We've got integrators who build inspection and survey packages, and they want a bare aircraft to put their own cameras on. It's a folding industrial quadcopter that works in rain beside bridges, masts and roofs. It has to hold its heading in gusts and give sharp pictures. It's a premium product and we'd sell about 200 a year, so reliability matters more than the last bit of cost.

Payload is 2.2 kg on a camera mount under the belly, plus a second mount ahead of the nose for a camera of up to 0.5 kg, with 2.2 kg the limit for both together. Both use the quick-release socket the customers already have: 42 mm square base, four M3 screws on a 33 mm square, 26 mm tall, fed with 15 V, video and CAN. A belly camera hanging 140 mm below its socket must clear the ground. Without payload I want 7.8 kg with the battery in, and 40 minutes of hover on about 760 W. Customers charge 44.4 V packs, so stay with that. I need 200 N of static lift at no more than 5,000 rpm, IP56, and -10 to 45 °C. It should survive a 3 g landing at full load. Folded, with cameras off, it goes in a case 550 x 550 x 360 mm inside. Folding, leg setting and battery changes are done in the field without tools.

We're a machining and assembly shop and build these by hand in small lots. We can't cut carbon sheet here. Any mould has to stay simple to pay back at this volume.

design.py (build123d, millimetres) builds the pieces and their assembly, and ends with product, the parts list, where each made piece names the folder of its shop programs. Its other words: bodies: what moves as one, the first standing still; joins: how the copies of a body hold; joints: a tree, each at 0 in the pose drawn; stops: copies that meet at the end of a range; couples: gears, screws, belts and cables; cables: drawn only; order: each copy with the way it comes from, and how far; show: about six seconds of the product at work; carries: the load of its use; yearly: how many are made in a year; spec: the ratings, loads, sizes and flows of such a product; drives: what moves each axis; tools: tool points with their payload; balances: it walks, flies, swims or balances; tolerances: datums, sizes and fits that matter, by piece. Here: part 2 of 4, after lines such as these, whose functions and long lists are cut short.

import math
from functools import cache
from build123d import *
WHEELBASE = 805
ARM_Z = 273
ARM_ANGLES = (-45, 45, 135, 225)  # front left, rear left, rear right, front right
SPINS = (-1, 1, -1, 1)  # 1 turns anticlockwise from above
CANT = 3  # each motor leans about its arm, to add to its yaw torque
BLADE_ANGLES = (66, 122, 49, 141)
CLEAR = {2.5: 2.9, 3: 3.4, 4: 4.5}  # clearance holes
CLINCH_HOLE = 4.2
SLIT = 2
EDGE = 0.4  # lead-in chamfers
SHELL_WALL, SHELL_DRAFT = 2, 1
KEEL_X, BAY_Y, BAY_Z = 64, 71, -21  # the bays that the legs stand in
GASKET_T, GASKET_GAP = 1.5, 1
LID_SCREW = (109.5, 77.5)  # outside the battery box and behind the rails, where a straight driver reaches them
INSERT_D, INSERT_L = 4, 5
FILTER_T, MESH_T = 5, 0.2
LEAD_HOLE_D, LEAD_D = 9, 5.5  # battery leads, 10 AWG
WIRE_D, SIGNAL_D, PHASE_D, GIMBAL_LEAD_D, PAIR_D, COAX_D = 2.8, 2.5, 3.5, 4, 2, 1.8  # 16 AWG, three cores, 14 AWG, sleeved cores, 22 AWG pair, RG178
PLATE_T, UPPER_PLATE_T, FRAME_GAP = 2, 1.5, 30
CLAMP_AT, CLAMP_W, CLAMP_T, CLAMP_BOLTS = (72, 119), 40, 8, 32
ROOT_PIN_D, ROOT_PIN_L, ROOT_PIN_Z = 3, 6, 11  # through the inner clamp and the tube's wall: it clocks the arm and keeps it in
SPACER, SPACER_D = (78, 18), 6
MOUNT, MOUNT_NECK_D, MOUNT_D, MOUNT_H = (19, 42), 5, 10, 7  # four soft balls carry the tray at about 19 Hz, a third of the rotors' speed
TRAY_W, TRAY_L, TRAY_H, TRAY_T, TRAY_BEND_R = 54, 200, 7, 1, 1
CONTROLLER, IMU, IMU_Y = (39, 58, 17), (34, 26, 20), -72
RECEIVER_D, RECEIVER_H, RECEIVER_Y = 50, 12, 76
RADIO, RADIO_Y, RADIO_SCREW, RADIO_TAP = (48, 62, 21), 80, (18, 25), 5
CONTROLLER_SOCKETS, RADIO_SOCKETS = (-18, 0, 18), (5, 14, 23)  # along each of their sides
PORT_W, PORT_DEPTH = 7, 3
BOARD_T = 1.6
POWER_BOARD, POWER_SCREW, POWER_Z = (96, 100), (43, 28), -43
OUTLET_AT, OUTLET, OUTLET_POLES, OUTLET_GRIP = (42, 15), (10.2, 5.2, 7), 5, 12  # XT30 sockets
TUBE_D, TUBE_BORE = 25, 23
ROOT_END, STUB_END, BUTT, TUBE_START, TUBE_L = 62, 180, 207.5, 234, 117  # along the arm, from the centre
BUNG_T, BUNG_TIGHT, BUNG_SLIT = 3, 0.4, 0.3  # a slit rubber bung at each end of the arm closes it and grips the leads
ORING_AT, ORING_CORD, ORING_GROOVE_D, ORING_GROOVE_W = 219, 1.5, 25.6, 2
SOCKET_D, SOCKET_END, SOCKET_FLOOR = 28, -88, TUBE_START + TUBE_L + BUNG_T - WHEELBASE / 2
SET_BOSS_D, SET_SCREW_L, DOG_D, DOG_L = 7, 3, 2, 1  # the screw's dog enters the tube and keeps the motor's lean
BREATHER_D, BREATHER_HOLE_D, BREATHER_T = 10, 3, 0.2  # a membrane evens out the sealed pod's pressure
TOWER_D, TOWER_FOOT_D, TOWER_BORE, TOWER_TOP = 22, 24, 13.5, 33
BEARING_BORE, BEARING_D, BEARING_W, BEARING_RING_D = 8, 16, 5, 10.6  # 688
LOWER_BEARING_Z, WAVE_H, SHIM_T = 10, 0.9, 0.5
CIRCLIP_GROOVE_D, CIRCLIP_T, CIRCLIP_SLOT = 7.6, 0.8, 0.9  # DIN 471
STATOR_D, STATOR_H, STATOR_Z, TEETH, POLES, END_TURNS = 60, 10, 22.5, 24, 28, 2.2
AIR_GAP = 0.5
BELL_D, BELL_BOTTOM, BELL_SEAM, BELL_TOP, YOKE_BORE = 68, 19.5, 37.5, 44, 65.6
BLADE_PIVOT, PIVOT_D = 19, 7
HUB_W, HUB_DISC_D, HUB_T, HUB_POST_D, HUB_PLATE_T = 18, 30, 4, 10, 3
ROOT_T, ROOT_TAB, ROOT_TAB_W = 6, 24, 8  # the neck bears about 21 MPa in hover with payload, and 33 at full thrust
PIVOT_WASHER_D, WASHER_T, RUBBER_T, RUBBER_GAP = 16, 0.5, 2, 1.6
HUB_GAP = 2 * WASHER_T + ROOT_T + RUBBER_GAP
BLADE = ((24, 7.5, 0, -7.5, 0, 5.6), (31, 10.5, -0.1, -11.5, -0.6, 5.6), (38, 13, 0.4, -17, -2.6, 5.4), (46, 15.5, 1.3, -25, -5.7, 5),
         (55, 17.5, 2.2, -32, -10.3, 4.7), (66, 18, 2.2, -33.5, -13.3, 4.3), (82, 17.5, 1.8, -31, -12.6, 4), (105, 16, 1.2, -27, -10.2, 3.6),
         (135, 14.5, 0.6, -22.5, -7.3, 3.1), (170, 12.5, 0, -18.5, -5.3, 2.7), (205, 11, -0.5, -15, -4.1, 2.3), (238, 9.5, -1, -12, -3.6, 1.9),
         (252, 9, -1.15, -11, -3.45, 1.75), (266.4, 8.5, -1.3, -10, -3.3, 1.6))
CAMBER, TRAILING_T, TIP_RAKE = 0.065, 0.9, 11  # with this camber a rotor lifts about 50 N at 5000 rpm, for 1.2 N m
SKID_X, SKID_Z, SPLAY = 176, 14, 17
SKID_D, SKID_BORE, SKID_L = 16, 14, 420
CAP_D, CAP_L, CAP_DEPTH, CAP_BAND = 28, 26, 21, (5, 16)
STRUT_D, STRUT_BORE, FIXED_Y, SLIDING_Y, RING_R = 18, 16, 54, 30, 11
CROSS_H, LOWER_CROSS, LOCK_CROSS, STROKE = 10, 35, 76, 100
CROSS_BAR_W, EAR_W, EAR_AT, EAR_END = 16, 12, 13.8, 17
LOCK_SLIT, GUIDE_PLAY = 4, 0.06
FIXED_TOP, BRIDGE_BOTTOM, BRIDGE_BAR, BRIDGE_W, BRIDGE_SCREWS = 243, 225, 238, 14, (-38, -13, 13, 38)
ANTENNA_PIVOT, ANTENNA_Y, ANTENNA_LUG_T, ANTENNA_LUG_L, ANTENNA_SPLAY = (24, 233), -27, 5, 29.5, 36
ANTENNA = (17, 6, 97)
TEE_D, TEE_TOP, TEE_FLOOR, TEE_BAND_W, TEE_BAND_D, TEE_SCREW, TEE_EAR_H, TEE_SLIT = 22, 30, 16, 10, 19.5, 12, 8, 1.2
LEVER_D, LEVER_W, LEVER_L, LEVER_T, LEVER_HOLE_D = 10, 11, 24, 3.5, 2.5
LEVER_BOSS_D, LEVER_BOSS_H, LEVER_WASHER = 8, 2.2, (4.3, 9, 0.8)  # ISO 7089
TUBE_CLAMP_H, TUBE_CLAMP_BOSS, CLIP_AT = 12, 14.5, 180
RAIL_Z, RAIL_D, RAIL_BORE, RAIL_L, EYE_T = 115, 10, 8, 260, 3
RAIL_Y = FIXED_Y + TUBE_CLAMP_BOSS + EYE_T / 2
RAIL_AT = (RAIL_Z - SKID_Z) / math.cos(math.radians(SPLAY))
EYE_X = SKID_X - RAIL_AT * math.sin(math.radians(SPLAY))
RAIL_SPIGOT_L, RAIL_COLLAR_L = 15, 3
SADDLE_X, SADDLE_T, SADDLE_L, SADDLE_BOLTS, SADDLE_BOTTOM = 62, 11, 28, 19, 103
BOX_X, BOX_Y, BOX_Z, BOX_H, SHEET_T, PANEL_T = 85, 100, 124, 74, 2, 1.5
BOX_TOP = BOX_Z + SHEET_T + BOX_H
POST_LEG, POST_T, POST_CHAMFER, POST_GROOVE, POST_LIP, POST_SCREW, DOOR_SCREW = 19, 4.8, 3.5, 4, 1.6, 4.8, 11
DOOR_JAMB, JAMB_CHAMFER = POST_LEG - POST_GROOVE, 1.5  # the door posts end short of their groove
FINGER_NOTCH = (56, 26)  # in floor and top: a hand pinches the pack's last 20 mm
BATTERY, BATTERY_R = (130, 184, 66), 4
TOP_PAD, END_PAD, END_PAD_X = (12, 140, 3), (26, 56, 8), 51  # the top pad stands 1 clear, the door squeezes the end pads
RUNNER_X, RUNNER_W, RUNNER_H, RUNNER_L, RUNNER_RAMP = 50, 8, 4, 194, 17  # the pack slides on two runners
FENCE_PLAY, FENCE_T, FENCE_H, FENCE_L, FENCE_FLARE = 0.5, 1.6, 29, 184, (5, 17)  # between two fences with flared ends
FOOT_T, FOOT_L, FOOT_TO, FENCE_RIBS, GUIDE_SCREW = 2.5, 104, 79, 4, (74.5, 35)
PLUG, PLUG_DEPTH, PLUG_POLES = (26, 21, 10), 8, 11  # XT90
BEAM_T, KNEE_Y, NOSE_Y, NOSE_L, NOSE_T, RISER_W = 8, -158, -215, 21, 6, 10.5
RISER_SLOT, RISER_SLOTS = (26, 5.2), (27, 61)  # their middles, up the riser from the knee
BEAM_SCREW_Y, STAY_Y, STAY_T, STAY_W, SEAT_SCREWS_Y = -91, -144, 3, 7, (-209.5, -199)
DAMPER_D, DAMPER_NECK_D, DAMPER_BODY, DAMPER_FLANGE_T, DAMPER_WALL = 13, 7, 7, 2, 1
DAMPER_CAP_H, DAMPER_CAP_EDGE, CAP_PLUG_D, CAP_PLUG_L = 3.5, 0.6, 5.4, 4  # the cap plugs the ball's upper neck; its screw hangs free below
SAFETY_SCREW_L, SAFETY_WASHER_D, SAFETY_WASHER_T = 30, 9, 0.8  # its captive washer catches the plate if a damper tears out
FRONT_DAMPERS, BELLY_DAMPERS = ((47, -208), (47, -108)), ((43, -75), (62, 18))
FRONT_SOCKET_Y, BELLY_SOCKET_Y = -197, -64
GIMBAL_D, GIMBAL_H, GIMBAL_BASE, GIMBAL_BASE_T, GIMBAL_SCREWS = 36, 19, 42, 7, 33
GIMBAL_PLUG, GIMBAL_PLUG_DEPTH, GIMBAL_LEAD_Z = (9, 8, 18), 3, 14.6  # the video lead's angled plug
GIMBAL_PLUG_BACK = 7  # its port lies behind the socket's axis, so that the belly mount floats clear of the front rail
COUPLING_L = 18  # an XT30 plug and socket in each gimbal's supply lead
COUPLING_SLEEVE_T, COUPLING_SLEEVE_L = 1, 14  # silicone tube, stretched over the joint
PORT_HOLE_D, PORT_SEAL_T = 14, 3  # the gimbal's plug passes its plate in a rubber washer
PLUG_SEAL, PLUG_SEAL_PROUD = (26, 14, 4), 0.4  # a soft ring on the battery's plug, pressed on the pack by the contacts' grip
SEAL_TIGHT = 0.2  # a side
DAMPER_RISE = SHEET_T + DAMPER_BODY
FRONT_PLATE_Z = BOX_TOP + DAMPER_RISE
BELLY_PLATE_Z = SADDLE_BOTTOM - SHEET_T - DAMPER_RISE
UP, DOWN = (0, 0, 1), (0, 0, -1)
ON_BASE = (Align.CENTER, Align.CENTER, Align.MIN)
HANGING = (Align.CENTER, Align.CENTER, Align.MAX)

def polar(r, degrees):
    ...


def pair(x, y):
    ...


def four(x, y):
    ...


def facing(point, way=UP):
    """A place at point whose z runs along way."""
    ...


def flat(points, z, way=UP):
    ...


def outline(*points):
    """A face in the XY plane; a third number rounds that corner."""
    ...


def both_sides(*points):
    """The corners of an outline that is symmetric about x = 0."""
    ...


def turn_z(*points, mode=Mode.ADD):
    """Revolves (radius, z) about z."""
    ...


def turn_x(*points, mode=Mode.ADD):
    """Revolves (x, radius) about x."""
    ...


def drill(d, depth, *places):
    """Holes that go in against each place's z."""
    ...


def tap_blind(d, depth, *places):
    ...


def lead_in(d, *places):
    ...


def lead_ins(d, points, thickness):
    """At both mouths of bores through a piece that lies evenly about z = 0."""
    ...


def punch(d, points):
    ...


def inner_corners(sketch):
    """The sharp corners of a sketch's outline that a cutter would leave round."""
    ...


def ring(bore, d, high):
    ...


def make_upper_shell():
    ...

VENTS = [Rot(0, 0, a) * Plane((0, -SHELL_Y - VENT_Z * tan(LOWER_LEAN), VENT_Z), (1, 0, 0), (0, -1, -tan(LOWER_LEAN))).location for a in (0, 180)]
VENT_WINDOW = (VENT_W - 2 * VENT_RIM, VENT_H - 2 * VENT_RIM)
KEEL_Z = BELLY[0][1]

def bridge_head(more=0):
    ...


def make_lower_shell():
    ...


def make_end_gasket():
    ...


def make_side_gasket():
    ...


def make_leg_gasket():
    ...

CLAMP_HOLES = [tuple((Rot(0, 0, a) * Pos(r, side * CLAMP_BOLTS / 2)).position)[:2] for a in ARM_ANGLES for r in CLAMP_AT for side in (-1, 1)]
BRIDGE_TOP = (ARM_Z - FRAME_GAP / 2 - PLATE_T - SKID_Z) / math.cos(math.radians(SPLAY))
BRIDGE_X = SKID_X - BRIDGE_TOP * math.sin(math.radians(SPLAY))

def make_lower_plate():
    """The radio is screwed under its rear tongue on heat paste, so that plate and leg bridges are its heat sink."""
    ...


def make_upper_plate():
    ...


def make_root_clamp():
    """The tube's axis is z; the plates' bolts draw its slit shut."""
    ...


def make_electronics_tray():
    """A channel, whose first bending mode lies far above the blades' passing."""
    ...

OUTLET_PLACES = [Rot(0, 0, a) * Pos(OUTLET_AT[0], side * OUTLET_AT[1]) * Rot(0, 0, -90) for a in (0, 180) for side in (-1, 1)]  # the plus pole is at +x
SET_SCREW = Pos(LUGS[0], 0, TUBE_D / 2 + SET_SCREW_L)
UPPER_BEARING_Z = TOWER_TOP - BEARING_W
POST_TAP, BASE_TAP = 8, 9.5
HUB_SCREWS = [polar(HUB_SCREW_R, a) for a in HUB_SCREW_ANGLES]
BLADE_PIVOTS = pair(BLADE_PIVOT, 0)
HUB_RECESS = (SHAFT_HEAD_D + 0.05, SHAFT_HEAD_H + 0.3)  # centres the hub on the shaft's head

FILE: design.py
def make_hub_base():
    with BuildPart() as hub:
        with BuildSketch() as shape:
            SlotCenterToCenter(2 * BLADE_PIVOT, HUB_W)
            Circle(HUB_DISC_D / 2)
            fillet(inner_corners(shape), 3.5)
        extrude(amount=HUB_T)
        with BuildSketch(Plane.XY.offset(HUB_T)):
            Circle(HUB_POST_D / 2)
            with Locations(*BLADE_PIVOTS):
                Circle(PIVOT_D / 2)
        extrude(amount=HUB_GAP)
        drill(*HUB_RECESS, facing((0, 0, 0), DOWN))
        lead_in(HUB_RECESS[0], facing((0, 0, 0), DOWN))
        drill(CLEAR[3], HUB_T, *flat(HUB_SCREWS, HUB_T))
        drill(3, HUB_T + HUB_GAP, *flat(BLADE_PIVOTS, HUB_T + HUB_GAP))
    return hub.part


HUB_WINDOW, HUB_WINDOW_AT = (5.5, 9), 9.5
HUB_CHAMFER, HUB_NOTCH_D, HUB_NOTCH_DEPTH = 0.8, 4, 1.4
HUB_NOTCHES = [(0, side * ((HUB_W + HUB_NOTCH_D) / 2 - HUB_NOTCH_DEPTH)) for side in (-1, 1)]
SUNK_D = 6.8  # countersink for ISO 10642 M3


def make_hub_plate():
    with BuildPart() as plate:
        with BuildSketch():
            SlotCenterToCenter(2 * BLADE_PIVOT, HUB_W)
        extrude(amount=HUB_PLATE_T)
        chamfer(plate.edges().group_by(Axis.Z)[-1], HUB_CHAMFER)
        with BuildSketch():
            with Locations(*pair(HUB_WINDOW_AT, 0)):
                RectangleRounded(*HUB_WINDOW, 2.2)
            Circle(2)
        extrude(amount=HUB_PLATE_T, mode=Mode.SUBTRACT)
        drill(HUB_NOTCH_D, HUB_PLATE_T, *flat(HUB_NOTCHES, HUB_PLATE_T))
        with Locations(*flat(BLADE_PIVOTS, HUB_PLATE_T)):
            CounterSinkHole(CLEAR[3] / 2, SUNK_D / 2, counter_sink_angle=90)
    return plate.part


def camber_point(row, u, spin):
    """The point of a section's mean line at the fraction u of its chord."""
    r, lead_y, lead_z, trail_y, trail_z, _ = row
    bow = CAMBER * min((r - BLADE[0][0]) / 30, 1) * (lead_y - trail_y) * 4 * u * (1 - u)
    return Vector(r - BLADE_PIVOT, spin * (lead_y + (trail_y - lead_y) * u), lead_z + (trail_z - lead_z) * u + bow)


def aerofoil(row, spin):
    def skin(u, side):
        half = (row[5] - 0.35 * TRAILING_T) * 1.3 * math.sqrt(u) * (1 - u) + TRAILING_T / 2 * u
        return camber_point(row, u, spin) + Vector(0, 0, side * half)

    steps = (1, 0.75, 0.5, 0.3, 0.15, 0.05, 0.012)
    points = [*(skin(u, 1) for u in steps), skin(0, 0), *(skin(u, -1) for u in reversed(steps))]
    places = [*(-(u**0.5) for u in steps), 0, *(u**0.5 for u in reversed(steps))]
    return Face(Wire([Edge.make_spline(points, parameters=places), Edge.make_line(points[-1], points[0])]))


@cache
def blade(spin):
    """The origin is the middle of the pivot; the blade reaches along +x. The melt's fronts meet behind the hole, where the eye is least stressed."""
    tip, lead, trail = BLADE[-1][0] - BLADE_PIVOT, spin * BLADE[-1][1], spin * BLADE[-1][3]
    with BuildPart() as part:
        loft([aerofoil(row, spin) for row in BLADE])
        with BuildSketch():
            Circle(HUB_W / 2)
            add(outline((1, 0.3 - HUB_W / 2), (ROOT_TAB, spin - ROOT_TAB_W / 2, 3), (ROOT_TAB, spin + ROOT_TAB_W / 2, 3), (1, HUB_W / 2 - 0.3)))
        extrude(amount=ROOT_T / 2, both=True)
        extrude(outline((tip + 1, 0.6 * lead), (tip + 1, 1.3 * trail), (tip - TIP_RAKE, 1.3 * trail)), 2 * ROOT_T, both=True, mode=Mode.SUBTRACT)
        drill(PIVOT_D + 0.2, ROOT_T, Pos(0, 0, ROOT_T / 2))
    return part.part


def make_propeller_blade_ccw():
    return blade(1)


def make_propeller_blade_cw():
    return blade(-1)


# ================================================================ legs: bores along z, the leg's plane is x = 0
LEGS = [Rot(0, 0, a) * Pos(SKID_X, 0, SKID_Z) * Rot(0, -SPLAY, 0) for a in (0, 180)]
SLIDING, FIXED = [(0, -SLIDING_Y), (0, SLIDING_Y)], [(0, -FIXED_Y), (0, FIXED_Y)]
GUIDE_D, BONDED_D = STRUT_D + GUIDE_PLAY, STRUT_D + 0.1


def clamp_screw_hole(d, y, width, x=0, way=(1, 0, 0)):
    """Clearance on the near side of a slit, thread on the far side."""
    at = Pos(x, y, 0) * facing((0, 0, 0), way) * Pos(0, 0, width / 2)
    drill(d, width, at)
    drill(CLEAR[d], width / 2, at)


def make_cross_clamp():
    """Grips the fixed tubes at its ends; the slit between the inner bores locks the sliding tubes."""
    with BuildPart() as clamp:
        with BuildSketch() as shape:
            with Locations((0, (FIXED_Y + SLIDING_Y) / 2), (0, -(FIXED_Y + SLIDING_Y) / 2)):
                SlotCenterToCenter(FIXED_Y - SLIDING_Y, 2 * RING_R, rotation=90)
            Rectangle(CROSS_BAR_W, 2 * SLIDING_Y)
            RectangleRounded(EAR_W, 2 * (FIXED_Y + EAR_END), 1.5)
            fillet(inner_corners(shape), 3.2)
            punch(GUIDE_D, SLIDING)
            punch(STRUT_D, FIXED)
            Rectangle(LOCK_SLIT, 2 * SLIDING_Y, mode=Mode.SUBTRACT)
            with Locations((0, FIXED_Y + EAR_END), (0, -FIXED_Y - EAR_END)):
                Rectangle(SLIT, 2 * EAR_END, mode=Mode.SUBTRACT)
        extrude(amount=CROSS_H / 2, both=True)
        lead_ins(GUIDE_D, SLIDING, CROSS_H)
        lead_ins(STRUT_D, FIXED, CROSS_H)
        clamp_screw_hole(4, 0, CROSS_BAR_W)
        for side in (-1, 1):
            clamp_screw_hole(3, side * (FIXED_Y + EAR_AT), EAR_W)
    return clamp.part


def make_slider_tie():
    with BuildPart() as tie:
        with BuildSketch() as shape:
            with Locations(*SLIDING):
                Circle(RING_R)
            Rectangle(EAR_W, 2 * SLIDING_Y)
            fillet(inner_corners(shape), 3.2)
            punch(STRUT_D, SLIDING)
            Rectangle(SLIT, 2 * SLIDING_Y, mode=Mode.SUBTRACT)
        extrude(amount=CROSS_H / 2, both=True)
        lead_ins(STRUT_D, SLIDING, CROSS_H)
        clamp_screw_hole(3, 0, EAR_W)
    return tie.part


def make_tube_clamp():
    """Its ears point outward; the boss at +y takes a rail's eye or a cable tie."""
    with BuildPart() as clamp:
        with BuildSketch() as shape:
            Circle(RING_R)
            with Locations((EAR_END / 2, 0)):
                RectangleRounded(EAR_END, EAR_W, 1.5)
            with Locations((0, TUBE_CLAMP_BOSS / 2)):
                RectangleRounded(RAIL_D, TUBE_CLAMP_BOSS, 1)
            fillet(inner_corners(shape), 3.2)
            punch(STRUT_D, [(0, 0)])
            with Locations((EAR_END, 0)):
                Rectangle(2 * EAR_END, SLIT, mode=Mode.SUBTRACT)
        extrude(amount=TUBE_CLAMP_H / 2, both=True)
        lead_ins(STRUT_D, [(0, 0)], TUBE_CLAMP_H)
        clamp_screw_hole(3, 0, EAR_W, EAR_AT, (0, 1, 0))
        drill(3, TUBE_CLAMP_BOSS, facing((0, TUBE_CLAMP_BOSS, 0), (0, 1, 0)))
    return clamp.part


TEE_HOLES = ((0, TEE_SCREW, TEE_BAND_D / 2), (-EAR_AT, TEE_TOP - TEE_EAR_H / 2, EAR_W / 2 - 1))  # y, z and the x of the screw's seat


def tee_views():
    """Its outlines from above, from the side and along the skid."""
    r, band, half, shoulder = TEE_D / 2, TEE_BAND_D / 2, TEE_BAND_W / 2, TEE_TOP - TEE_EAR_H
    with BuildSketch() as plan:
        Circle(r)
        with Locations((0, -EAR_END / 2)):
            RectangleRounded(2 * TEE_HOLES[1][2], EAR_END, 1.5)
        fillet(inner_corners(plan), 3.2)
    side = outline((half, -band - 1), (half, 5, 6), (r + 1, TEE_FLOOR), (r + 1, TEE_TOP + 1), (-EAR_END - 1, TEE_TOP + 1), (-EAR_END - 1, shoulder),
                   (-r - 0.5, shoulder, 3.2), (-r - 0.5, TEE_FLOOR - 1), (-half, 5, 6), (-half, -band - 1))
    with BuildSketch() as end:
        Circle(band)
        add(outline(*both_sides((band, 0), (band, TEE_FLOOR + 1, 6), (r + 1, TEE_FLOOR + 5), (r + 1, TEE_TOP))))
    return plan.sketch.face(), Plane.YZ * side, Plane.XZ * end.sketch.face()


def make_skid_tee():
    """The skid runs along y through the origin. One slit lets the screws grip both skid and strut."""
    plan, side, end = tee_views()
    with BuildPart() as tee:
        extrude(plan, TEE_TOP, both=True)
        extrude(side, TEE_D, both=True, mode=Mode.INTERSECT)
        extrude(end, TEE_D, both=True, mode=Mode.INTERSECT)
        drill(SKID_D, 2 * TEE_D, facing((0, TEE_D, 0), (0, 1, 0)))
        drill(STRUT_D, TEE_TOP - TEE_FLOOR, Pos(0, 0, TEE_TOP))
        lead_in(STRUT_D, Pos(0, 0, TEE_TOP))
        Box(TEE_SLIT, 2 * EAR_END + 2, TEE_TOP, align=ON_BASE, mode=Mode.SUBTRACT)
        for y, z, seat in TEE_HOLES:
            drill(3, 2 * seat, facing((seat, y, z), (1, 0, 0)))
            drill(CLEAR[3], seat, facing((seat, y, z), (1, 0, 0)))
    return tee.part


WING = Edge.make_three_point_arc((0, 0), (1.2, -LEVER_L / 2), (5, -LEVER_L + LEVER_T / 2))
WING_HOLE = facing(WING @ 0.7 + Vector(0, 0, LEVER_W / 2), Vector(UP).cross(WING % 0.7)) * Pos(0, 0, LEVER_T)


def make_lock_lever():
    """A wing nut with one wing; its thread runs along z."""
    with BuildPart() as lever:
        with BuildSketch() as shape:
            Circle(LEVER_D / 2)
            SlotArc(WING, LEVER_T)
            fillet(inner_corners(shape), 3.2)
        extrude(amount=LEVER_W)
        Cylinder(LEVER_BOSS_D / 2, LEVER_BOSS_H, align=HANGING)
        drill(4, LEVER_W + LEVER_BOSS_H, Pos(0, 0, LEVER_W))
        drill(LEVER_HOLE_D, 2 * LEVER_T, WING_HOLE)
    return lever.part


BRIDGE_FACE = Pos(0, 0, BRIDGE_TOP) * Rot(0, SPLAY, 0)  # the face that meets the lower plate
BRIDGE_TAP = 9
BRIDGE_STEP = 5  # all but its head lies under the shell
ANTENNA_LUG_Y = ANTENNA_Y + ANTENNA_LUG_T / 2


def bridge_plan():
    with BuildSketch() as plan:
        with Locations(*FIXED):
            Circle(RING_R)
        Rectangle(BRIDGE_W, 2 * FIXED_Y)
        with Locations((ANTENNA_LUG_L / 2, ANTENNA_LUG_Y)):
            RectangleRounded(ANTENNA_LUG_L, ANTENNA_LUG_T, 1)
        fillet(inner_corners(plan), 5.2)
    return plan.sketch


@cache
def make_leg_bridge():
    """In the leg's frame."""
    with BuildPart() as bridge:
        extrude(Pos(0, 0, BRIDGE_BOTTOM) * bridge_plan(), BRIDGE_TOP - BRIDGE_BOTTOM + RING_R, dir=UP)
        with BuildSketch(Plane.XY.offset(BRIDGE_BOTTOM)):
            Rectangle(4 * ANTENNA_LUG_L, 2 * FIXED_Y)
            punch(2 * RING_R, FIXED)
            with Locations((ANTENNA_PIVOT[0], ANTENNA_LUG_Y)):
                RectangleRounded(2 * (ANTENNA_LUG_L - ANTENNA_PIVOT[0]), ANTENNA_LUG_T, 1, mode=Mode.SUBTRACT)
        extrude(amount=BRIDGE_BAR - BRIDGE_BOTTOM, mode=Mode.SUBTRACT)
        with Locations(BRIDGE_FACE):
            Box(4 * ANTENNA_LUG_L, 4 * FIXED_Y, ANTENNA_LUG_L, align=ON_BASE, mode=Mode.SUBTRACT)
        extrude(BRIDGE_FACE * (bridge_head(FIXED_Y) - bridge_head()), -BRIDGE_STEP, mode=Mode.SUBTRACT)
        drill(BONDED_D, FIXED_TOP - BRIDGE_BOTTOM, *flat(FIXED, BRIDGE_BOTTOM, DOWN))
        lead_in(BONDED_D, *flat(FIXED, BRIDGE_BOTTOM, DOWN))
        tap_blind(4, BRIDGE_TAP, *[BRIDGE_FACE * Pos(0, y, 0) for y in BRIDGE_SCREWS])
        drill(3, ANTENNA_LUG_T, facing((ANTENNA_PIVOT[0], ANTENNA_Y, ANTENNA_PIVOT[1]), (0, -1, 0)))
    return bridge.part


def make_skid_cap():
    r, bore, (low, high) = CAP_D / 2, SKID_D / 2 - 0.2, CAP_BAND
    with BuildPart() as cap:
        turn_z((bore, 0), (r - 3, 0), (r - 1.5, low - 1), (r, low, 1), (r, high, 1), (r - 1.5, high + 1), (r - 2, CAP_L - 2, 4), (r - 9, CAP_L, 12), (0, CAP_L), (0, CAP_DEPTH), (bore, CAP_DEPTH))
    return cap.part


# ================================================================ rails, battery box and gimbal mounts
EYE_REACH = EYE_X - RAIL_L / 2


EYE_END, EYE_FROM = EYE_REACH + 4.5, RAIL_COLLAR_L + 1


def rail_end_profile():
    r, spigot = RAIL_D / 2, RAIL_BORE / 2 - 0.05
    return [(-RAIL_SPIGOT_L, spigot - EDGE), (-RAIL_SPIGOT_L + EDGE, spigot), (0, spigot), (0, r), (RAIL_COLLAR_L, r), (EYE_FROM, r - 1), (EYE_END - 1.5, r - 1), (EYE_END, r - 2.5)]


def make_rail_end():
    """The origin is the end of the rail; +x is outward."""
    with BuildPart() as eye:
        turn_x((-RAIL_SPIGOT_L, 0), *rail_end_profile(), (EYE_END, 0))
        with Locations(*[(EYE_FROM, side * (EYE_T + RAIL_D) / 2, 0) for side in (-1, 1)]):
            Box(EYE_END, RAIL_D, RAIL_D, align=(Align.MIN, Align.CENTER, Align.CENTER), mode=Mode.SUBTRACT)
        drill(CLEAR[3], EYE_T, facing((EYE_REACH, EYE_T / 2, 0), (0, 1, 0)))
    return eye.part


def saddle_cuts():
    """The rail's bore along z, a slit toward +x and two bolt holes along y."""
    drill(RAIL_D, SADDLE_T, Pos(0, 0, SADDLE_T / 2))
    lead_ins(RAIL_D, [(0, 0)], SADDLE_T)
    Box(SADDLE_L, SLIT, SADDLE_T, align=(Align.MIN, Align.CENTER, Align.CENTER), mode=Mode.SUBTRACT)
    drill(CLEAR[3], BOX_Z - SADDLE_BOTTOM, *[facing((x, BOX_Z - RAIL_Z, 0), (0, 1, 0)) for x in (-SADDLE_BOLTS / 2, SADDLE_BOLTS / 2)])


def make_rail_saddle():
    top, bottom, half = BOX_Z - RAIL_Z, SADDLE_BOTTOM - RAIL_Z, SADDLE_L / 2
    with BuildPart() as saddle:
        extrude(outline(*both_sides((half, bottom, 1), (half, top, 1))), SADDLE_T / 2, both=True)
        saddle_cuts()
    return saddle.part


def side_view(y, z, *r):
    """A point of the aircraft's side view, in the bracket arm's frame."""
    return (y + RAIL_Y, z - RAIL_Z, *r)


ARM_TAPS = {"floor": [side_view(BEAM_SCREW_Y, BOX_Z), side_view(STAY_Y, BOX_Z)], "nose": [side_view(y, BOX_TOP) for y in SEAT_SCREWS_Y]}

KNEE, CHIN = Vector(side_view(KNEE_Y, BOX_Z - 2)), Vector(side_view(NOSE_Y, BOX_TOP - NOSE_T - 4))
RISER_LEAN = math.degrees(math.atan2(KNEE.X - CHIN.X, CHIN.Y - KNEE.Y))
RISER = Plane(KNEE, CHIN - KNEE, (*polar(1, 180 + RISER_LEAN), 0))  # its front face


def make_bracket_arm():
    """A saddle on the front rail that reaches forward and up to the front dampers."""
    back, front, beam, nose = -RAIL_Y + SADDLE_L / 2, -RAIL_Y - SADDLE_L / 2, BOX_Z - BEAM_T, BOX_TOP - NOSE_T
    with BuildPart() as arm:
        corners = ((back, SADDLE_BOTTOM, 1), (back, BOX_Z, 1), (KNEE_Y + RISER_W - 2, BOX_Z, 4), (NOSE_Y + RISER_W - 3, nose, 3.2), (NOSE_Y + NOSE_L, nose, 1), (NOSE_Y + NOSE_L, BOX_TOP, 1),
                   (NOSE_Y, BOX_TOP, 1), (NOSE_Y, nose - 4, 4), (KNEE_Y, BOX_Z - 2, 4), (KNEE_Y, beam, 1), (front, beam, 3.2), (front, SADDLE_BOTTOM, 1))
        extrude(outline(*[side_view(*p) for p in corners]), SADDLE_T / 2, both=True)
        saddle_cuts()
        with BuildSketch(RISER):
            with Locations(*[(at, 0) for at in RISER_SLOTS]):
                SlotOverall(*RISER_SLOT)
        extrude(amount=-RISER_W, mode=Mode.SUBTRACT)
        drill(3, BEAM_T, *[facing((x, y, 0), (0, 1, 0)) for x, y in ARM_TAPS["floor"]])
        drill(3, NOSE_T, facing((*ARM_TAPS["nose"][1], 0), (0, 1, 0)))
        tap_blind(3, NOSE_T, facing((*ARM_TAPS["nose"][0], 0), (0, 1, 0)))
    return arm.part


POST_HOLE = (BOX_X - POST_SCREW, BOX_Y - POST_SCREW)
STAY_RUN = (SADDLE_X - POST_HOLE[0], STAY_Y + POST_HOLE[1])
SADDLE_HOLES = [p for side in (-1, 1) for p in four(SADDLE_X, RAIL_Y + side * SADDLE_BOLTS / 2)]


def make_bracket_stay():
    span = math.hypot(*STAY_RUN)
    with BuildPart() as stay:
        with BuildSketch():
            with Locations((span / 2, 0)):
                SlotCenterToCenter(span, STAY_W + 2)
            punch(CLEAR[3], [(0, 0), (span, 0)])
        extrude(amount=STAY_T)
    return stay.part


def make_damper_seat():
    """The origin is the damper's axis; the bracket arm lies at +x."""
    x, y = FRONT_DAMPERS[0]
    reach, r = SADDLE_X + SADDLE_T / 2 - x, DAMPER_D / 2 + 0.5
    with BuildPart() as seat:
        with BuildSketch():
            add(outline((-r, NOSE_Y - y, 6), (reach, NOSE_Y - y, 1), (reach, NOSE_Y + NOSE_L - y, 1), (reach - SADDLE_T, NOSE_Y + NOSE_L - y, 3), (-r, r - 1, 5)))
            punch(DAMPER_NECK_D, [(0, 0)])
            punch(CLEAR[3], [(SADDLE_X - x, at - y) for at in SEAT_SCREWS_Y])
        extrude(amount=SHEET_T / 2, both=True)
    return seat.part


def box_outline():
    """With a notch for the fingers at the door."""
    c, half, back = POST_CHAMFER, FINGER_NOTCH[0] / 2, BOX_Y - FINGER_NOTCH[1]
    return outline(*both_sides((BOX_X - c, -BOX_Y), (BOX_X, c - BOX_Y), (BOX_X, BOX_Y - c), (BOX_X - c, BOX_Y), (half, BOX_Y, 3), (half, back, 10)))


def box_windows(x, wide, start, front, rear):
    """Two ahead of the middle and two behind it"""
    for side, length in ((-1, front), (1, rear)):
        with Locations(*pair(x, side * (start + length / 2))):
            RectangleRounded(wide, length, 8, mode=Mode.SUBTRACT)

def make_box_floor():
    with BuildPart() as floor:
        with BuildSketch():
            add(box_outline())
            box_windows(25, 38, 8, 70, 52)
            punch(CLEAR[3], four(*POST_HOLE) + SADDLE_HOLES + pair(SADDLE_X, BEAM_SCREW_Y) + GUIDE_HOLES)
        extrude(amount=SHEET_T)
    return floor.part


def make_box_top():
    x, y = FRONT_DAMPERS[1]
    with BuildPart() as top:
        with BuildSketch() as shape:
            add(box_outline())
            with Locations(*pair(x, -BOX_Y)):
                SlotCenterToCenter(2 * (-y - BOX_Y), DAMPER_D + 3, rotation=90)
            fillet(inner_corners(shape), 4)
            box_windows(36, 60, 6, 74, 54)
            punch(CLEAR[3], four(*POST_HOLE))
            punch(DAMPER_NECK_D, pair(x, y))
        extrude(amount=SHEET_T)
    return top.part


PANEL_SHORT = POST_LEG - POST_GROOVE + 0.3  # from the box's corner to a panel's edge
PANEL_IN = POST_LIP + 0.05
FRONT_WALL = -BOX_Y + PANEL_IN + PANEL_T
PACK_Y = (FRONT_WALL + BOX_Y) / 2
GUIDE_HOLES = [(x, PACK_Y + y) for x, y in four(*GUIDE_SCREW)]


def make_front_panel():
    with BuildPart() as panel:
        with BuildSketch():
            Rectangle(2 * (BOX_X - PANEL_SHORT), BOX_H)
        extrude(amount=PANEL_T)
    return panel.part


def make_side_panel():
    """A truss; the battery's plug passes through its middle window."""
    half, high = BOX_Y - PANEL_SHORT, BOX_H / 2 - 9
    with BuildPart() as panel:
        with BuildSketch():
            Rectangle(2 * half, BOX_H)
            add(outline((-62, -high, 3), (62, -high, 3), (14, high, 5), (-14, high, 5)), mode=Mode.SUBTRACT)
            for side in (-1, 1):
                add(outline((side * (half - 8), high, 3), (side * 32, high, 3), (side * (half - 8), -high + 3, 3)), mode=Mode.SUBTRACT)
        extrude(amount=PANEL_T)
    return panel.part


def make_battery_door():
    with BuildPart() as door:  # bears the battery's end thrust
        with BuildSketch():
            RectangleRounded(2 * (BOX_X - POST_CHAMFER), BOX_H, 3)
            punch(3.5, pair(BOX_X - DOOR_SCREW, 0))
        extrude(amount=PANEL_T)
    return door.part


def post_section():
    """The box's corner is the origin; each leg ends in a groove for a panel."""
    inner = POST_LIP + PANEL_T + 0.1
    leg = [(-POST_CHAMFER, 0), (-POST_LEG, 0), (-POST_LEG, -POST_LIP), (POST_GROOVE - POST_LEG, -POST_LIP), (POST_GROOVE - POST_LEG, -inner), (-POST_LEG, -inner),
           (-POST_LEG, -POST_T), (-2 * POST_SCREW, -POST_T)]
    return [*leg, *[(y, x) for x, y in reversed(leg)]]


def box_post(door):
    with BuildPart() as post:
        extrude(outline(*post_section()), BOX_H / 2, both=True)
        tap_blind(3, POST_TAP, *[facing((-POST_SCREW, -POST_SCREW, side * BOX_H / 2), (0, 0, side)) for side in (-1, 1)])
        if door:
            jamb = outline((JAMB_CHAMFER - DOOR_JAMB, 0), (-POST_LEG, 0), (-POST_LEG, -POST_T), (-DOOR_JAMB, -POST_T), (-DOOR_JAMB, -JAMB_CHAMFER))
            extrude(jamb, BOX_H / 2, both=True, mode=Mode.SUBTRACT)
            drill(3, 2 * POST_T, facing((-DOOR_SCREW, 0, 0), (0, 1, 0)))
    return post.part


def make_front_post():
    return box_post(False)


def make_door_post():
    return box_post(True)


def foam_pad(width, length, thickness):
    with BuildPart() as pad:
        with BuildSketch():
            RectangleRounded(width, length, 3)
        extrude(amount=thickness)
    return pad.part


def make_top_pad():
    return foam_pad(*TOP_PAD)


def make_end_pad():
    return foam_pad(*END_PAD)


def make_battery_guide():
    """Runner and fence for the pack's +x side; the origin is under the pack's middle. The saddles' bolts stand between the two"""
    face, (out, run), end, sill = BATTERY[0] / 2 + FENCE_PLAY, FENCE_FLARE, FENCE_L / 2, RUNNER_L / 2
    fence = [(face + out, -end), (face, run - end), (face, end - run), (face + out, end)]
    with BuildPart() as guide:
        ramp = outline(*both_sides((sill, 0), (sill, 1), (sill - RUNNER_RAMP, RUNNER_H)))
        extrude(Plane.YZ.offset(RUNNER_X) * ramp, RUNNER_W, dir=(1, 0, 0))
        extrude(outline(*fence, *[(x + FENCE_T, y) for x, y in reversed(fence)]), FENCE_H)
        extrude(outline((RUNNER_X, -FOOT_L / 2), (FOOT_TO, -FOOT_L / 2), (FOOT_TO, FOOT_L / 2), (RUNNER_X, FOOT_L / 2)), FOOT_T)
        rib = Plane.XZ * outline((face, 0), (FOOT_TO, 0), (FOOT_TO, FOOT_T), (face + FENCE_T, FENCE_H), (face, FENCE_H))
        for k in range(FENCE_RIBS):
            extrude(Pos(0, (FOOT_L - FENCE_T) * (k / (FENCE_RIBS - 1) - 0.5)) * rib, FENCE_T / 2, both=True)
        drill(CLEAR[3], FOOT_T, *flat([(GUIDE_SCREW[0], side * GUIDE_SCREW[1]) for side in (-1, 1)], FOOT_T))
    return guide.part


def gimbal_holes(y):
    return [(x, y + dy) for x, dy in four(GIMBAL_SCREWS / 2, GIMBAL_SCREWS / 2)]


def make_front_gimbal_plate():
    (x, front), (_, rear) = FRONT_DAMPERS
    r, waist = DAMPER_D / 2 + 1, 31
    with BuildPart() as plate:
        with BuildSketch():
            add(outline(*both_sides((x + r, front - r - 3, 6), (x + r, front + r, 6), (waist, front + 30, 10), (waist, rear - 42, 10), (x + r, rear - r - 6, 6), (x + r, rear + r - 1, 6))))
            with Locations((0, rear - 24)):
                RectangleRounded(36, 30, 8, mode=Mode.SUBTRACT)
            punch(DAMPER_NECK_D, pair(x, front) + pair(x, rear))
            punch(CLEAR[3], gimbal_holes(FRONT_SOCKET_Y))
            punch(PORT_HOLE_D, [(0, FRONT_SOCKET_Y + GIMBAL_PLUG_BACK)])  # the gimbal's lead
        extrude(amount=SHEET_T)
    return plate.part


def make_belly_frame():
    (front_x, front), (rear_x, rear) = BELLY_DAMPERS
    side, end = SADDLE_X + DAMPER_D / 2 + 1.5, RAIL_Y + SADDLE_L / 2 + 2
    with BuildPart() as frame:
        with BuildSketch():
            RectangleRounded(2 * side, 2 * end, 6)
            add(outline(*both_sides((front_x - 12, front + 6, 5), (side - 18, front + 26, 8), (side - 18, end - 16, 8))), mode=Mode.SUBTRACT)
            punch(DAMPER_NECK_D, pair(front_x, front) + pair(rear_x, rear))
            punch(CLEAR[3], SADDLE_HOLES)
        extrude(amount=SHEET_T)
    return frame.part


def make_belly_gimbal_plate():
    (front_x, front), (rear_x, rear) = BELLY_DAMPERS
    r = DAMPER_D / 2 + 1
    with BuildPart() as plate:
        with BuildSketch():
            add(outline(*both_sides((front_x + r, front - r - 3, 6), (front_x + r, rear - 40, 10), (rear_x + r, rear - r, 6), (rear_x + r, rear + r, 6))))
            with Locations((0, rear - 24)):
                RectangleRounded(70, 36, 8, mode=Mode.SUBTRACT)
            punch(DAMPER_NECK_D, pair(front_x, front) + pair(rear_x, rear))
            punch(CLEAR[3], gimbal_holes(BELLY_SOCKET_Y))
            punch(PORT_HOLE_D, [(0, BELLY_SOCKET_Y + GIMBAL_PLUG_BACK)])
        extrude(amount=SHEET_T)
    return plate.part


def make_port_seal():
    """Cut from sheet; it fills the plate's hole round the gimbal's plug. A bead of sealant lies between plate and socket."""
    with BuildPart() as seal:
        with BuildSketch():
            Circle(PORT_HOLE_D / 2 + SEAL_TIGHT)
            Rectangle(GIMBAL_PLUG[0] - 2 * SEAL_TIGHT, GIMBAL_PLUG[1] - 2 * SEAL_TIGHT, mode=Mode.SUBTRACT)
        extrude(amount=PORT_SEAL_T)
    return seal.part


def make_plug_seal():
    """Cut from soft sheet, and bonded round the battery's plug."""
    with BuildPart() as seal:
        with BuildSketch():
            RectangleRounded(*PLUG_SEAL[:2], 3)
            add(xt_outline(PLUG[1] - 2 * SEAL_TIGHT, PLUG[2] - 2 * SEAL_TIGHT), mode=Mode.SUBTRACT)
        extrude(amount=PLUG_SEAL[2])
    return seal.part


DAMPER_TOP = DAMPER_RISE + SHEET_T + DAMPER_FLANGE_T


def damper_cap_profile():
    """From the plug's tip."""
    r, plug = DAMPER_D / 2, CAP_PLUG_D / 2
    return [(plug - EDGE, -CAP_PLUG_L), (plug, EDGE - CAP_PLUG_L), (plug, 0), (r, 0), (r, DAMPER_CAP_H - DAMPER_CAP_EDGE), (r - DAMPER_CAP_EDGE, DAMPER_CAP_H)]


def make_damper_cap():
    with BuildPart() as cap:
        turn_z((1.5, -CAP_PLUG_L), *damper_cap_profile(), (1.5, DAMPER_CAP_H))
    return cap.part


# ================================================================ bought parts
def key_socket(across, top, depth):
    extrude(Pos(0, 0, top) * outline(*[polar(across / math.sqrt(3), 60 * k) for k in range(6)]), -depth, mode=Mode.SUBTRACT)


def shank(d, length):
    tip = 0.12 * d
    return [(0, -length), (d / 2 - tip, -length), (d / 2, tip - length)]


@cache
def make_cap_screw(d, length):  # ISO 4762
    head, key = {3: (5.5, 2.5), 4: (7, 3)}[d]
    with BuildPart() as screw:
        turn_z(*shank(d, length), (d / 2, 0), (head / 2, 0), (head / 2, 0.9 * d), (head / 2 - 0.25, d), (0, d))
        key_socket(key, d, 0.55 * d)
    return screw.part


@cache
def make_button_screw(d, length):  # ISO 7380
    head, high, key = {2.5: (4.7, 1.4, 1.5), 3: (5.7, 1.65, 2), 4: (7.6, 2.2, 2.5)}[d]
    with BuildPart() as screw:
        turn_z(*shank(d, length), (d / 2, 0), (head / 2, 0), (head / 2, 0.15 * high), (0.45 * head, 0.45 * high), (0.24 * head, high), (0, high))
        key_socket(key, high, 0.6 * high)
    return screw.part


def make_safety_screw():
    with BuildPart() as screw:
        add(make_cap_screw(3, SAFETY_SCREW_L))
        Cylinder(SAFETY_WASHER_D / 2, SAFETY_WASHER_T, align=HANGING)
    return screw.part


def make_countersunk_screw(length):  # ISO 10642 M3
    with BuildPart() as screw:
        turn_z(*shank(3, length), (1.5, -1.86), (3.36, 0), (0, 0))
        key_socket(2, 0, 1.3)
    return screw.part


def make_set_screw():  # ISO 4028 M3 x 4
    with BuildPart() as screw:
        turn_z((0, -SET_SCREW_L - DOG_L), (DOG_D / 2, -SET_SCREW_L - DOG_L), (DOG_D / 2, -SET_SCREW_L), (1.5, -SET_SCREW_L), (1.5, 0), (0, 0))
        key_socket(1.5, 0, 1.2)
    return screw.part


def make_tapping_screw():  # 2.2 x 6.5
    with BuildPart() as screw:
        turn_z((0, -6.5), (0.2, -6.5), (1.1, -4.7), (1.1, 0), (2.1, 0), (2.1, 1), (1.4, 1.8), (0, 1.8))
    return screw.part


def make_thumb_screw():
    with BuildPart() as screw:
        turn_z(*shank(3, 8), (1.5, 0), (3, 0), (3, 5), (6, 5), (6, 7.5), (0, 7.5))
    return screw.part


def make_lock_nut():  # ISO 10511 M3
    with BuildPart() as nut:
        with BuildSketch():
            RegularPolygon(2.75, 6, major_radius=False)
        extrude(amount=2.4)
        Cylinder(2.5, 4, align=ON_BASE)
        drill(3, 4, Pos(0, 0, 4))
    return nut.part


def make_clinch_nut():  # M3
    with BuildPart() as nut:
        turn_z((1.5, -0.9), (CLINCH_HOLE / 2, -0.9), (CLINCH_HOLE / 2, 0), (3.15, 0), (3.15, 1.5), (1.5, 1.5))
    return nut.part


def make_insert(length):  # M3
    with BuildPart() as insert:
        turn_z((1.5, 0), (1.5, -length), (INSERT_D / 2, -length), (INSERT_D / 2, 0))
    return insert.part


def make_inner_tube():
    """In the arm's frame. The pin's hole is drilled through the clamp, on the jig that holds the hinge's pin level."""
    with BuildPart() as tube:
        add(facing((ROOT_END, 0, 0), (1, 0, 0)) * ring(TUBE_BORE, TUBE_D, STUB_END - ROOT_END))
        drill(ROOT_PIN_D, TUBE_D / 2, Pos(CLAMP_AT[0], 0, TUBE_D / 2))
    return tube.part


def make_outer_tube():
    """In the pod's frame. The dog's hole is drilled through the pod, on the same jig, which sets the motor's lean."""
    with BuildPart() as tube:
        add(facing((SOCKET_FLOOR - BUNG_T, 0, 0), (-1, 0, 0)) * ring(TUBE_BORE, TUBE_D, TUBE_L))
        drill(DOG_D + 0.1, SET_SCREW_L + 2 * DOG_L, SET_SCREW)
    return tube.part


def make_vent_mesh():
    with BuildPart() as mesh:
        with BuildSketch():
            RectangleRounded(*VENT_WINDOW, 2)
        extrude(amount=-MESH_T)
    return mesh.part


def make_dowel_pin(d, length):
    with BuildPart() as pin:
        Cylinder(d / 2, length, align=ON_BASE)
        chamfer(pin.edges().filter_by(GeomType.CIRCLE), d / 10)
    return pin.part


def make_o_ring(bore):
    with BuildPart() as seal:
        Torus((bore + ORING_CORD) / 2, ORING_CORD / 2)
    return seal.part


def make_breather():
    with BuildPart() as membrane:
        Cylinder(BREATHER_D / 2, BREATHER_T, align=ON_BASE)
    return membrane.part


def make_bearing_outer():
    inner, race, r = BEARING_RING_D / 2 + 0.1, 6.9, BEARING_D / 2
    with BuildPart() as bearing:
        turn_z((race, 0), (r - 0.25, 0), (r, 0.25), (r, BEARING_W - 0.25), (r - 0.25, BEARING_W), (race, BEARING_W), (race, BEARING_W - 0.3), (inner, BEARING_W - 0.3), (inner, 0.3), (race, 0.3))
    return bearing.part


def make_wave_washer():
    sheet = 0.2

    def crest(radius):
        wave = (WAVE_H - sheet) / 2
        return Edge.make_spline([(*polar(radius, a), wave + wave * math.cos(math.radians(3 * a))) for a in range(0, 360, 10)], periodic=True)

    with BuildPart() as washer:
        extrude(Face.make_surface_from_curves(crest(6.4), crest(7.8)), amount=sheet, dir=UP)
    return washer.part


def make_circlip():  # DIN 471 8 x 0.8
    inner, lug, across = CIRCLIP_GROOVE_D / 2, 3.2, 2.1
    with BuildPart() as clip:
        with BuildSketch():
            with Locations((0, 0.3)):
                Circle(inner + 1.2)
            with Locations(*pair(across, -0.6 * inner)):
                Rectangle(2.4, inner + lug, align=(Align.CENTER, Align.MAX))
            Circle(inner + lug, mode=Mode.INTERSECT)
            Circle(inner, mode=Mode.SUBTRACT)
            Rectangle(1.8, inner + 2 * lug, align=(Align.CENTER, Align.MAX), mode=Mode.SUBTRACT)
            punch(1.2, pair(across, -5.4))
        extrude(amount=CIRCLIP_T)
    return clip.part


TOOTH_W, COIL_FROM, COIL_TO = 2.2, 18, STATOR_D / 2 - 1.5


def make_stator_core():
    with BuildPart() as core:
        with BuildSketch():
            Circle(STATOR_D / 2)
            Circle(STATOR_D / 2 - 1, mode=Mode.SUBTRACT)
            with PolarLocations(STATOR_D / 2, TEETH, 180 / TEETH):
                Rectangle(4, 1.8, mode=Mode.SUBTRACT)
            with PolarLocations(STATOR_D / 4, TEETH):
                Rectangle(STATOR_D / 2 - 1, TOOTH_W)
            Circle(COIL_FROM - 0.5)
            punch(TOWER_D + 0.05, [(0, 0)])
        extrude(amount=STATOR_H)
    return core.part


def make_stator_winding():
    with BuildPart() as coil:
        with BuildSketch(Plane.YZ.offset(COIL_FROM)):
            with Locations((0, STATOR_H / 2)):
                RectangleRounded(TOOTH_W + 2.2, STATOR_H + 2 * END_TURNS, 1.8)
                Rectangle(TOOTH_W, STATOR_H, mode=Mode.SUBTRACT)
        extrude(amount=COIL_TO - COIL_FROM)
    with BuildPart() as winding:
        with PolarLocations(0, TEETH):
            add(coil.part)
        turn_z((COIL_FROM - 1, -END_TURNS + 0.4), (COIL_FROM + 1, -END_TURNS + 0.4), (COIL_FROM + 1, -0.6), (COIL_FROM - 1, -0.6))  # the links between the coils
    return winding.part


def make_magnet_ring():
    outer = YOKE_BORE / 2 - 0.03
    with BuildPart() as magnets:
        with BuildSketch():
            Circle(outer)
            Circle(STATOR_D / 2 + AIR_GAP, mode=Mode.SUBTRACT)
            with PolarLocations(outer - 2, POLES):
                Rectangle(3, 1.4, mode=Mode.SUBTRACT)
        extrude(amount=STATOR_H + 1)
    return magnets.part


def make_damping_ball(d, neck_d, high, upper_sheet):
    """A hollow ball that buttons into two sheets; the underside of the lower one is z = 0."""
    r, neck, flange, wall, low, top = d / 2, neck_d / 2, neck_d / 2 + 2, DAMPER_WALL, SHEET_T, SHEET_T + high
    end = top + upper_sheet + DAMPER_FLANGE_T
    with BuildPart() as ball:
        turn_z((neck - wall, -DAMPER_FLANGE_T), (flange, -DAMPER_FLANGE_T, 1), (flange, 0), (neck, 0), (neck, low), (r, low, 2.2), (r, top, 2.2), (neck, top), (neck, top + upper_sheet),
               (flange, top + upper_sheet), (flange, end, 1), (neck - wall, end),
               (neck - wall, top - wall), (r - wall, top - wall, 1.2), (r - wall, low + wall, 1.2), (neck - wall, low + wall))
    return ball.part


def make_grommet(hole, *leads):
    """Each lead is its diameter and its place."""
    r, flange, lip = hole / 2, hole / 2 + 2, 1.5
    with BuildPart() as grommet:
        turn_z((0, lip), (flange, lip, 1), (flange, 0), (r, 0), (r, -SHELL_WALL), (flange, -SHELL_WALL), (flange, -SHELL_WALL - lip, 1), (0, -SHELL_WALL - lip))
        for d, place in leads:
            drill(d, SHELL_WALL + 2 * lip, Pos(*place, lip))
    return grommet.part


def make_module(width, length, high, sides=(), ends=(), taps=()):
    """A cased unit with plain sockets along both sides and both ends, and tapped holes in its top."""
    with BuildPart() as case:
        with BuildSketch():
            RectangleRounded(width, length, 3)
        extrude(amount=high)
        chamfer(case.edges().group_by(Axis.Z)[-1], 1)
        sockets = [Pos(x, y, high / 2) * Rot(0, 0, 90) for at in sides for x, y in pair(width / 2, at)] + [Pos(at, end * length / 2, high / 2) for at in ends for end in (-1, 1)]
        with Locations(*sockets):
            Box(PORT_W, 2 * PORT_DEPTH, 4, mode=Mode.SUBTRACT)
        if taps:
            drill(3, RADIO_TAP, *flat(taps, high))
    return case.part


def make_receiver():
    with BuildPart() as puck:
        turn_z((0, 0), (RECEIVER_D / 2, 0), (RECEIVER_D / 2, RECEIVER_H, 6), (0, RECEIVER_H))
    return puck.part


def xt_outline(width, high):
    """The keyed section of an XT plug."""
    cut = high / 3
    return outline((-width / 2, -high / 2), (width / 2 - cut, -high / 2), (width / 2, cut - high / 2), (width / 2, high / 2 - cut), (width / 2 - cut, high / 2), (-width / 2, high / 2))


def make_arm_socket():
    with BuildPart() as socket:
        extrude(xt_outline(*OUTLET[:2]), OUTLET[2])
        extrude(Pos(0, 0, 2) * xt_outline(OUTLET[0] - 1.6, OUTLET[1] - 1.6), OUTLET[2], mode=Mode.SUBTRACT)
    return socket.part


def make_arm_plug():
    with BuildPart() as plug:
        extrude(xt_outline(*OUTLET[:2]), OUTLET_GRIP)
        extrude(xt_outline(OUTLET[0] - 1.56, OUTLET[1] - 1.56), 2.2 - OUTLET[2])
    return plug.part


def make_supply_coupling():
    """Plug and socket, mated; the lead runs along z."""
    with BuildPart() as coupling:
        extrude(xt_outline(*OUTLET[:2]), COUPLING_L / 2, both=True)
        extrude(xt_outline(OUTLET[0] + 2 * COUPLING_SLEEVE_T, OUTLET[1] + 2 * COUPLING_SLEEVE_T), COUPLING_SLEEVE_L / 2, both=True)  # the tube over the joint
        drill(PAIR_D, COUPLING_L, Pos(0, 0, COUPLING_L / 2))
    return coupling.part


def make_gimbal_plug():
    """Stands in the socket's top; its lead leaves along +x."""
    with BuildPart() as plug:
        Box(*GIMBAL_PLUG, align=ON_BASE)
        fillet(plug.edges().group_by(Axis.Z)[-1].sort_by(Axis.X)[0], 4)
        Box(PORT_W + 0.04, 4.04, GIMBAL_PLUG_DEPTH - 0.2, align=HANGING)
    return plug.part


def make_battery_plug():
    with BuildPart() as plug:
        extrude(xt_outline(*PLUG[1:]), PLUG[0] - PLUG_DEPTH)
        extrude(xt_outline(PLUG[1] - 1.96, PLUG[2] - 1.96), -PLUG_DEPTH)
        drill(LEAD_D + 0.1, PLUG[0] - 1, *flat(pair(PLUG_POLES / 2, 0), PLUG[0] - PLUG_DEPTH))  # the leads' solder cups
    return plug.part


PLUG_AT = Plane((BATTERY[0] / 2, 0, BATTERY[2] / 2), (0, 1, 0), (1, 0, 0)).location


def make_battery():
    with BuildPart() as pack:
        Box(*BATTERY, align=ON_BASE)
        fillet(pack.edges(), BATTERY_R)
        extrude(PLUG_AT * xt_outline(PLUG[1] - 2, PLUG[2] - 2), -PLUG_DEPTH - 0.5, mode=Mode.SUBTRACT)
    return pack.part


def make_antenna():
    """A flat paddle that hangs along -y from its pivot."""
    width, thick, length = ANTENNA
    with BuildPart() as paddle:
        extrude(outline((-6, 6, 4), (width - 6, 6, 6), (width - 6, -14, 20), (width / 2, -40, 20), (width / 2, -length, 2), (-width / 2, -length, 2), (-width / 2, -20, 20), (-6, -8, 10)), thick)
        with Locations((0, 22 - length, thick), (0, 22 - length, 0)):
            Box(2 * width, 0.6, 0.6, mode=Mode.SUBTRACT)  # the radome's seam
        drill(CLEAR[3], thick, Pos(0, 0, thick))
    return paddle.part


def make_gimbal_socket():
    """Hangs under its plate: a square base and a bayonet ring with its release button."""
    r, top, bottom = GIMBAL_D / 2, -GIMBAL_BASE_T, -GIMBAL_BASE_T - GIMBAL_H
    with BuildPart() as socket:
        with BuildSketch():
            RectangleRounded(GIMBAL_BASE, GIMBAL_BASE, 4)
        extrude(amount=top)
        turn_z((0, top), (r - 1.5, top), (r - 1.5, top - 2), (r, top - 2), (r, top - 6), (r - 0.6, top - 6), (r - 0.6, top - 7), (r, top - 7), (r, bottom, 2), (r - 4, bottom),
               (r - 4, bottom + 10), (0, bottom + 10))
        with PolarLocations(r + 0.5, 1, 225):
            with Locations((0, 0, top - 7)):
                Box(6, 9, 8)
        drill(3, GIMBAL_BASE_T, *flat(gimbal_holes(0), 0))
        with Locations((0, GIMBAL_PLUG_BACK)):
            Box(PORT_W, 4, GIMBAL_PLUG_DEPTH, align=HANGING, mode=Mode.SUBTRACT)
    return socket.part


# ================================================================ places
def on(frames, *places):
    return [frame * place for frame in frames for place in places]


def copies(piece, places):
    return [place * piece for place in places]


def lift(z):
    return Pos(0, 0, z)


X_OUT, X_IN, Y_OUT, Y_IN = (1, 0, 0), (-1, 0, 0), (0, 1, 0), (0, -1, 0)
FLIP, HALVES = Rot(180, 0, 0), [Rot(0, 0, a) for a in (0, 180)]
SHELL = lift(ARM_Z)
LOWER_PLATE_Z, UPPER_PLATE_Z = ARM_Z - FRAME_GAP / 2 - PLATE_T, ARM_Z + FRAME_GAP / 2
TRAY_Z = LOWER_PLATE_Z + PLATE_T + MOUNT_H
DECK = TRAY_Z + TRAY_T
KEEL_FLOOR = ARM_Z + KEEL_Z
POWER_TOP = ARM_Z + POWER_Z + BOARD_T
OUTLETS = on([lift(POWER_TOP)], *OUTLET_PLACES)
RADIO_Z = LOWER_PLATE_Z - RADIO[2]
VENT_PLACES = on([SHELL], *VENTS)

ARMS = [SHELL * Rot(0, 0, a) for a in ARM_ANGLES]
HINGES = on(ARMS, Pos(BUTT, 0, 0))
PODS = [arm * Pos(WHEELBASE / 2, 0, 0) * Rot(spin * CANT, 0, 0) for arm, spin in zip(ARMS, SPINS)]
ROTORS = [pod * Rot(0, 0, blades - arm) for pod, blades, arm in zip(PODS, BLADE_ANGLES, ARM_ANGLES)]
ROOT_Z = BELL_TOP + HUB_T + WASHER_T + ROOT_T / 2
BLADES = [on([rotor], *on(HALVES, Pos(BLADE_PIVOT, 0, ROOT_Z))) for rotor in ROTORS]
ROOTS = [root for both in BLADES for root in both]
HUB_PLATE_Z = BELL_TOP + HUB_T + HUB_GAP
ROOT_CLAMPS = [Plane((r, 0, 0), Y_OUT, X_OUT).location for r in CLAMP_AT]
BEARINGS = on(PODS, lift(LOWER_BEARING_Z), lift(UPPER_BEARING_Z))

LEVERS = on(LEGS, Plane((CROSS_BAR_W / 2 + LEVER_WASHER[2] + LEVER_BOSS_H, 0, LOCK_CROSS), Y_OUT, X_OUT).location)
CROSS_CLAMPS = on(LEGS, lift(LOWER_CROSS), lift(LOCK_CROSS))
TEES = on(LEGS, *[Pos(*p) for p in SLIDING])
TEE_SCREWS = [facing((seat, y, z), X_OUT) for y, z, seat in TEE_HOLES]
RAIL_CLAMPS = on(LEGS, Pos(0, -FIXED_Y, RAIL_AT) * FLIP, Pos(0, FIXED_Y, RAIL_AT))
TUBE_CLAMPS = [*RAIL_CLAMPS[:2], LEGS[0] * Pos(0, FIXED_Y, CLIP_AT) * Rot(0, 180, 0), *RAIL_CLAMPS[2:], LEGS[1] * Pos(0, -FIXED_Y, CLIP_AT) * HALVES[1]]
ANTENNAS = on(LEGS, Plane((ANTENNA_PIVOT[0], ANTENNA_Y, ANTENNA_PIVOT[1]), X_OUT, Y_IN).location * Rot(0, 0, ANTENNA_SPLAY - SPLAY))
FIXED_FROM = LOWER_CROSS - CROSS_H / 2

RAILS = on(HALVES, Pos(0, -RAIL_Y, RAIL_Z))
SADDLES = on(RAILS, *[Plane((x, 0, 0), Y_OUT, X_OUT).location for x in (SADDLE_X, -SADDLE_X)])
BOX_MID = BOX_Z + SHEET_T + BOX_H / 2
FRONT_POSTS = [Pos(BOX_X, -BOX_Y, BOX_MID) * FLIP, Pos(-BOX_X, -BOX_Y, BOX_MID) * Rot(0, 0, 180)]
DOOR_POSTS = [Pos(BOX_X, BOX_Y, BOX_MID), Pos(-BOX_X, BOX_Y, BOX_MID) * Rot(0, 180, 0)]
DOOR = Plane((0, BOX_Y, BOX_MID), X_OUT, Y_OUT).location
PACK = Pos(0, PACK_Y, BOX_Z + SHEET_T + RUNNER_H)
STAY_Z = BOX_Z - BEAM_T - STAY_T
STAY_FEET = pair(POST_HOLE[0], -POST_HOLE[1])
STAYS = [Pos(x, y, STAY_Z) * Rot(0, 0, math.degrees(math.atan2(STAY_RUN[1], side * STAY_RUN[0]))) for (x, y), side in zip(STAY_FEET, (1, -1))]
SEATS = [Pos(x, y, BOX_TOP + SHEET_T / 2) * Rot(0, turn, 0) for (x, y), turn in zip(pair(*FRONT_DAMPERS[0]), (0, 180))]
DAMPERS = [Pos(x, y, z) for spots, z in ((FRONT_DAMPERS, BOX_TOP), (BELLY_DAMPERS, BELLY_PLATE_Z)) for spot in spots for x, y in pair(*spot)]
GIMBALS = [Pos(0, FRONT_SOCKET_Y, FRONT_PLATE_Z), Pos(0, BELLY_SOCKET_Y, BELLY_PLATE_Z)]
COUPLINGS = [Plane((SADDLE_X, -150, 148), X_OUT, (0, *polar(1, 90 + RISER_LEAN))).location, Plane((52, -122, 111), UP, Y_OUT).location]

if __name__ == "__main__":
    assembly = Compound(children=[
        lift(LOWER_PLATE_Z) * make_lower_plate(),  # Lower plate-1
        lift(UPPER_PLATE_Z) * make_upper_plate(),  # Upper plate-1
        *copies(make_clinch_nut(), flat(CLAMP_HOLES, LOWER_PLATE_Z, DOWN)),  # Clinch nut
        *copies(make_root_clamp(), on(ARMS, *ROOT_CLAMPS)),  # Root clamp
        *copies(make_dowel_pin(ROOT_PIN_D, ROOT_PIN_L), on(ARMS, Pos(CLAMP_AT[0], 0, ROOT_PIN_Z))),  # Root pin
        *copies(make_button_screw(3, 35), flat(CLAMP_HOLES, UPPER_PLATE_Z + UPPER_PLATE_T)),  # Root bolt
        *copies(ring(3, SPACER_D, FRAME_GAP), flat(four(*SPACER), LOWER_PLATE_Z + PLATE_T)),  # Frame spacer
        *copies(make_button_screw(3, 8), flat(four(*SPACER), UPPER_PLATE_Z + UPPER_PLATE_T)),  # Spacer screw
        *copies(make_damping_ball(MOUNT_D, MOUNT_NECK_D, MOUNT_H, TRAY_T), flat(four(*MOUNT), LOWER_PLATE_Z)),  # Tray damper
        lift(TRAY_Z) * make_electronics_tray(),  # Electronics tray-1
        lift(DECK) * make_module(*CONTROLLER, CONTROLLER_SOCKETS, [0]),  # Flight controller-1
        Pos(0, IMU_Y, DECK) * make_module(*IMU, ends=[0]),  # Inertial unit-1
        Pos(0, RECEIVER_Y, DECK) * make_receiver(),  # Satellite receiver-1
        SHELL * make_upper_shell(),  # Upper shell-1
        SHELL * make_lower_shell(),  # Lower shell-1
        *copies(make_end_gasket(), on(HALVES, lift(ARM_Z - GASKET_GAP))),  # End gasket
        *copies(make_side_gasket(), on(HALVES, lift(ARM_Z - GASKET_GAP))),  # Side gasket
        *copies(make_leg_gasket(), flat(pair(BRIDGE_X, 0), ARM_Z + BAY_Z + SHELL_WALL)),  # Leg gasket
        *copies(make_insert(INSERT_L), flat(four(*LID_SCREW), ARM_Z, DOWN) + flat(four(*POWER_SCREW), ARM_Z + POWER_Z)),  # Insert
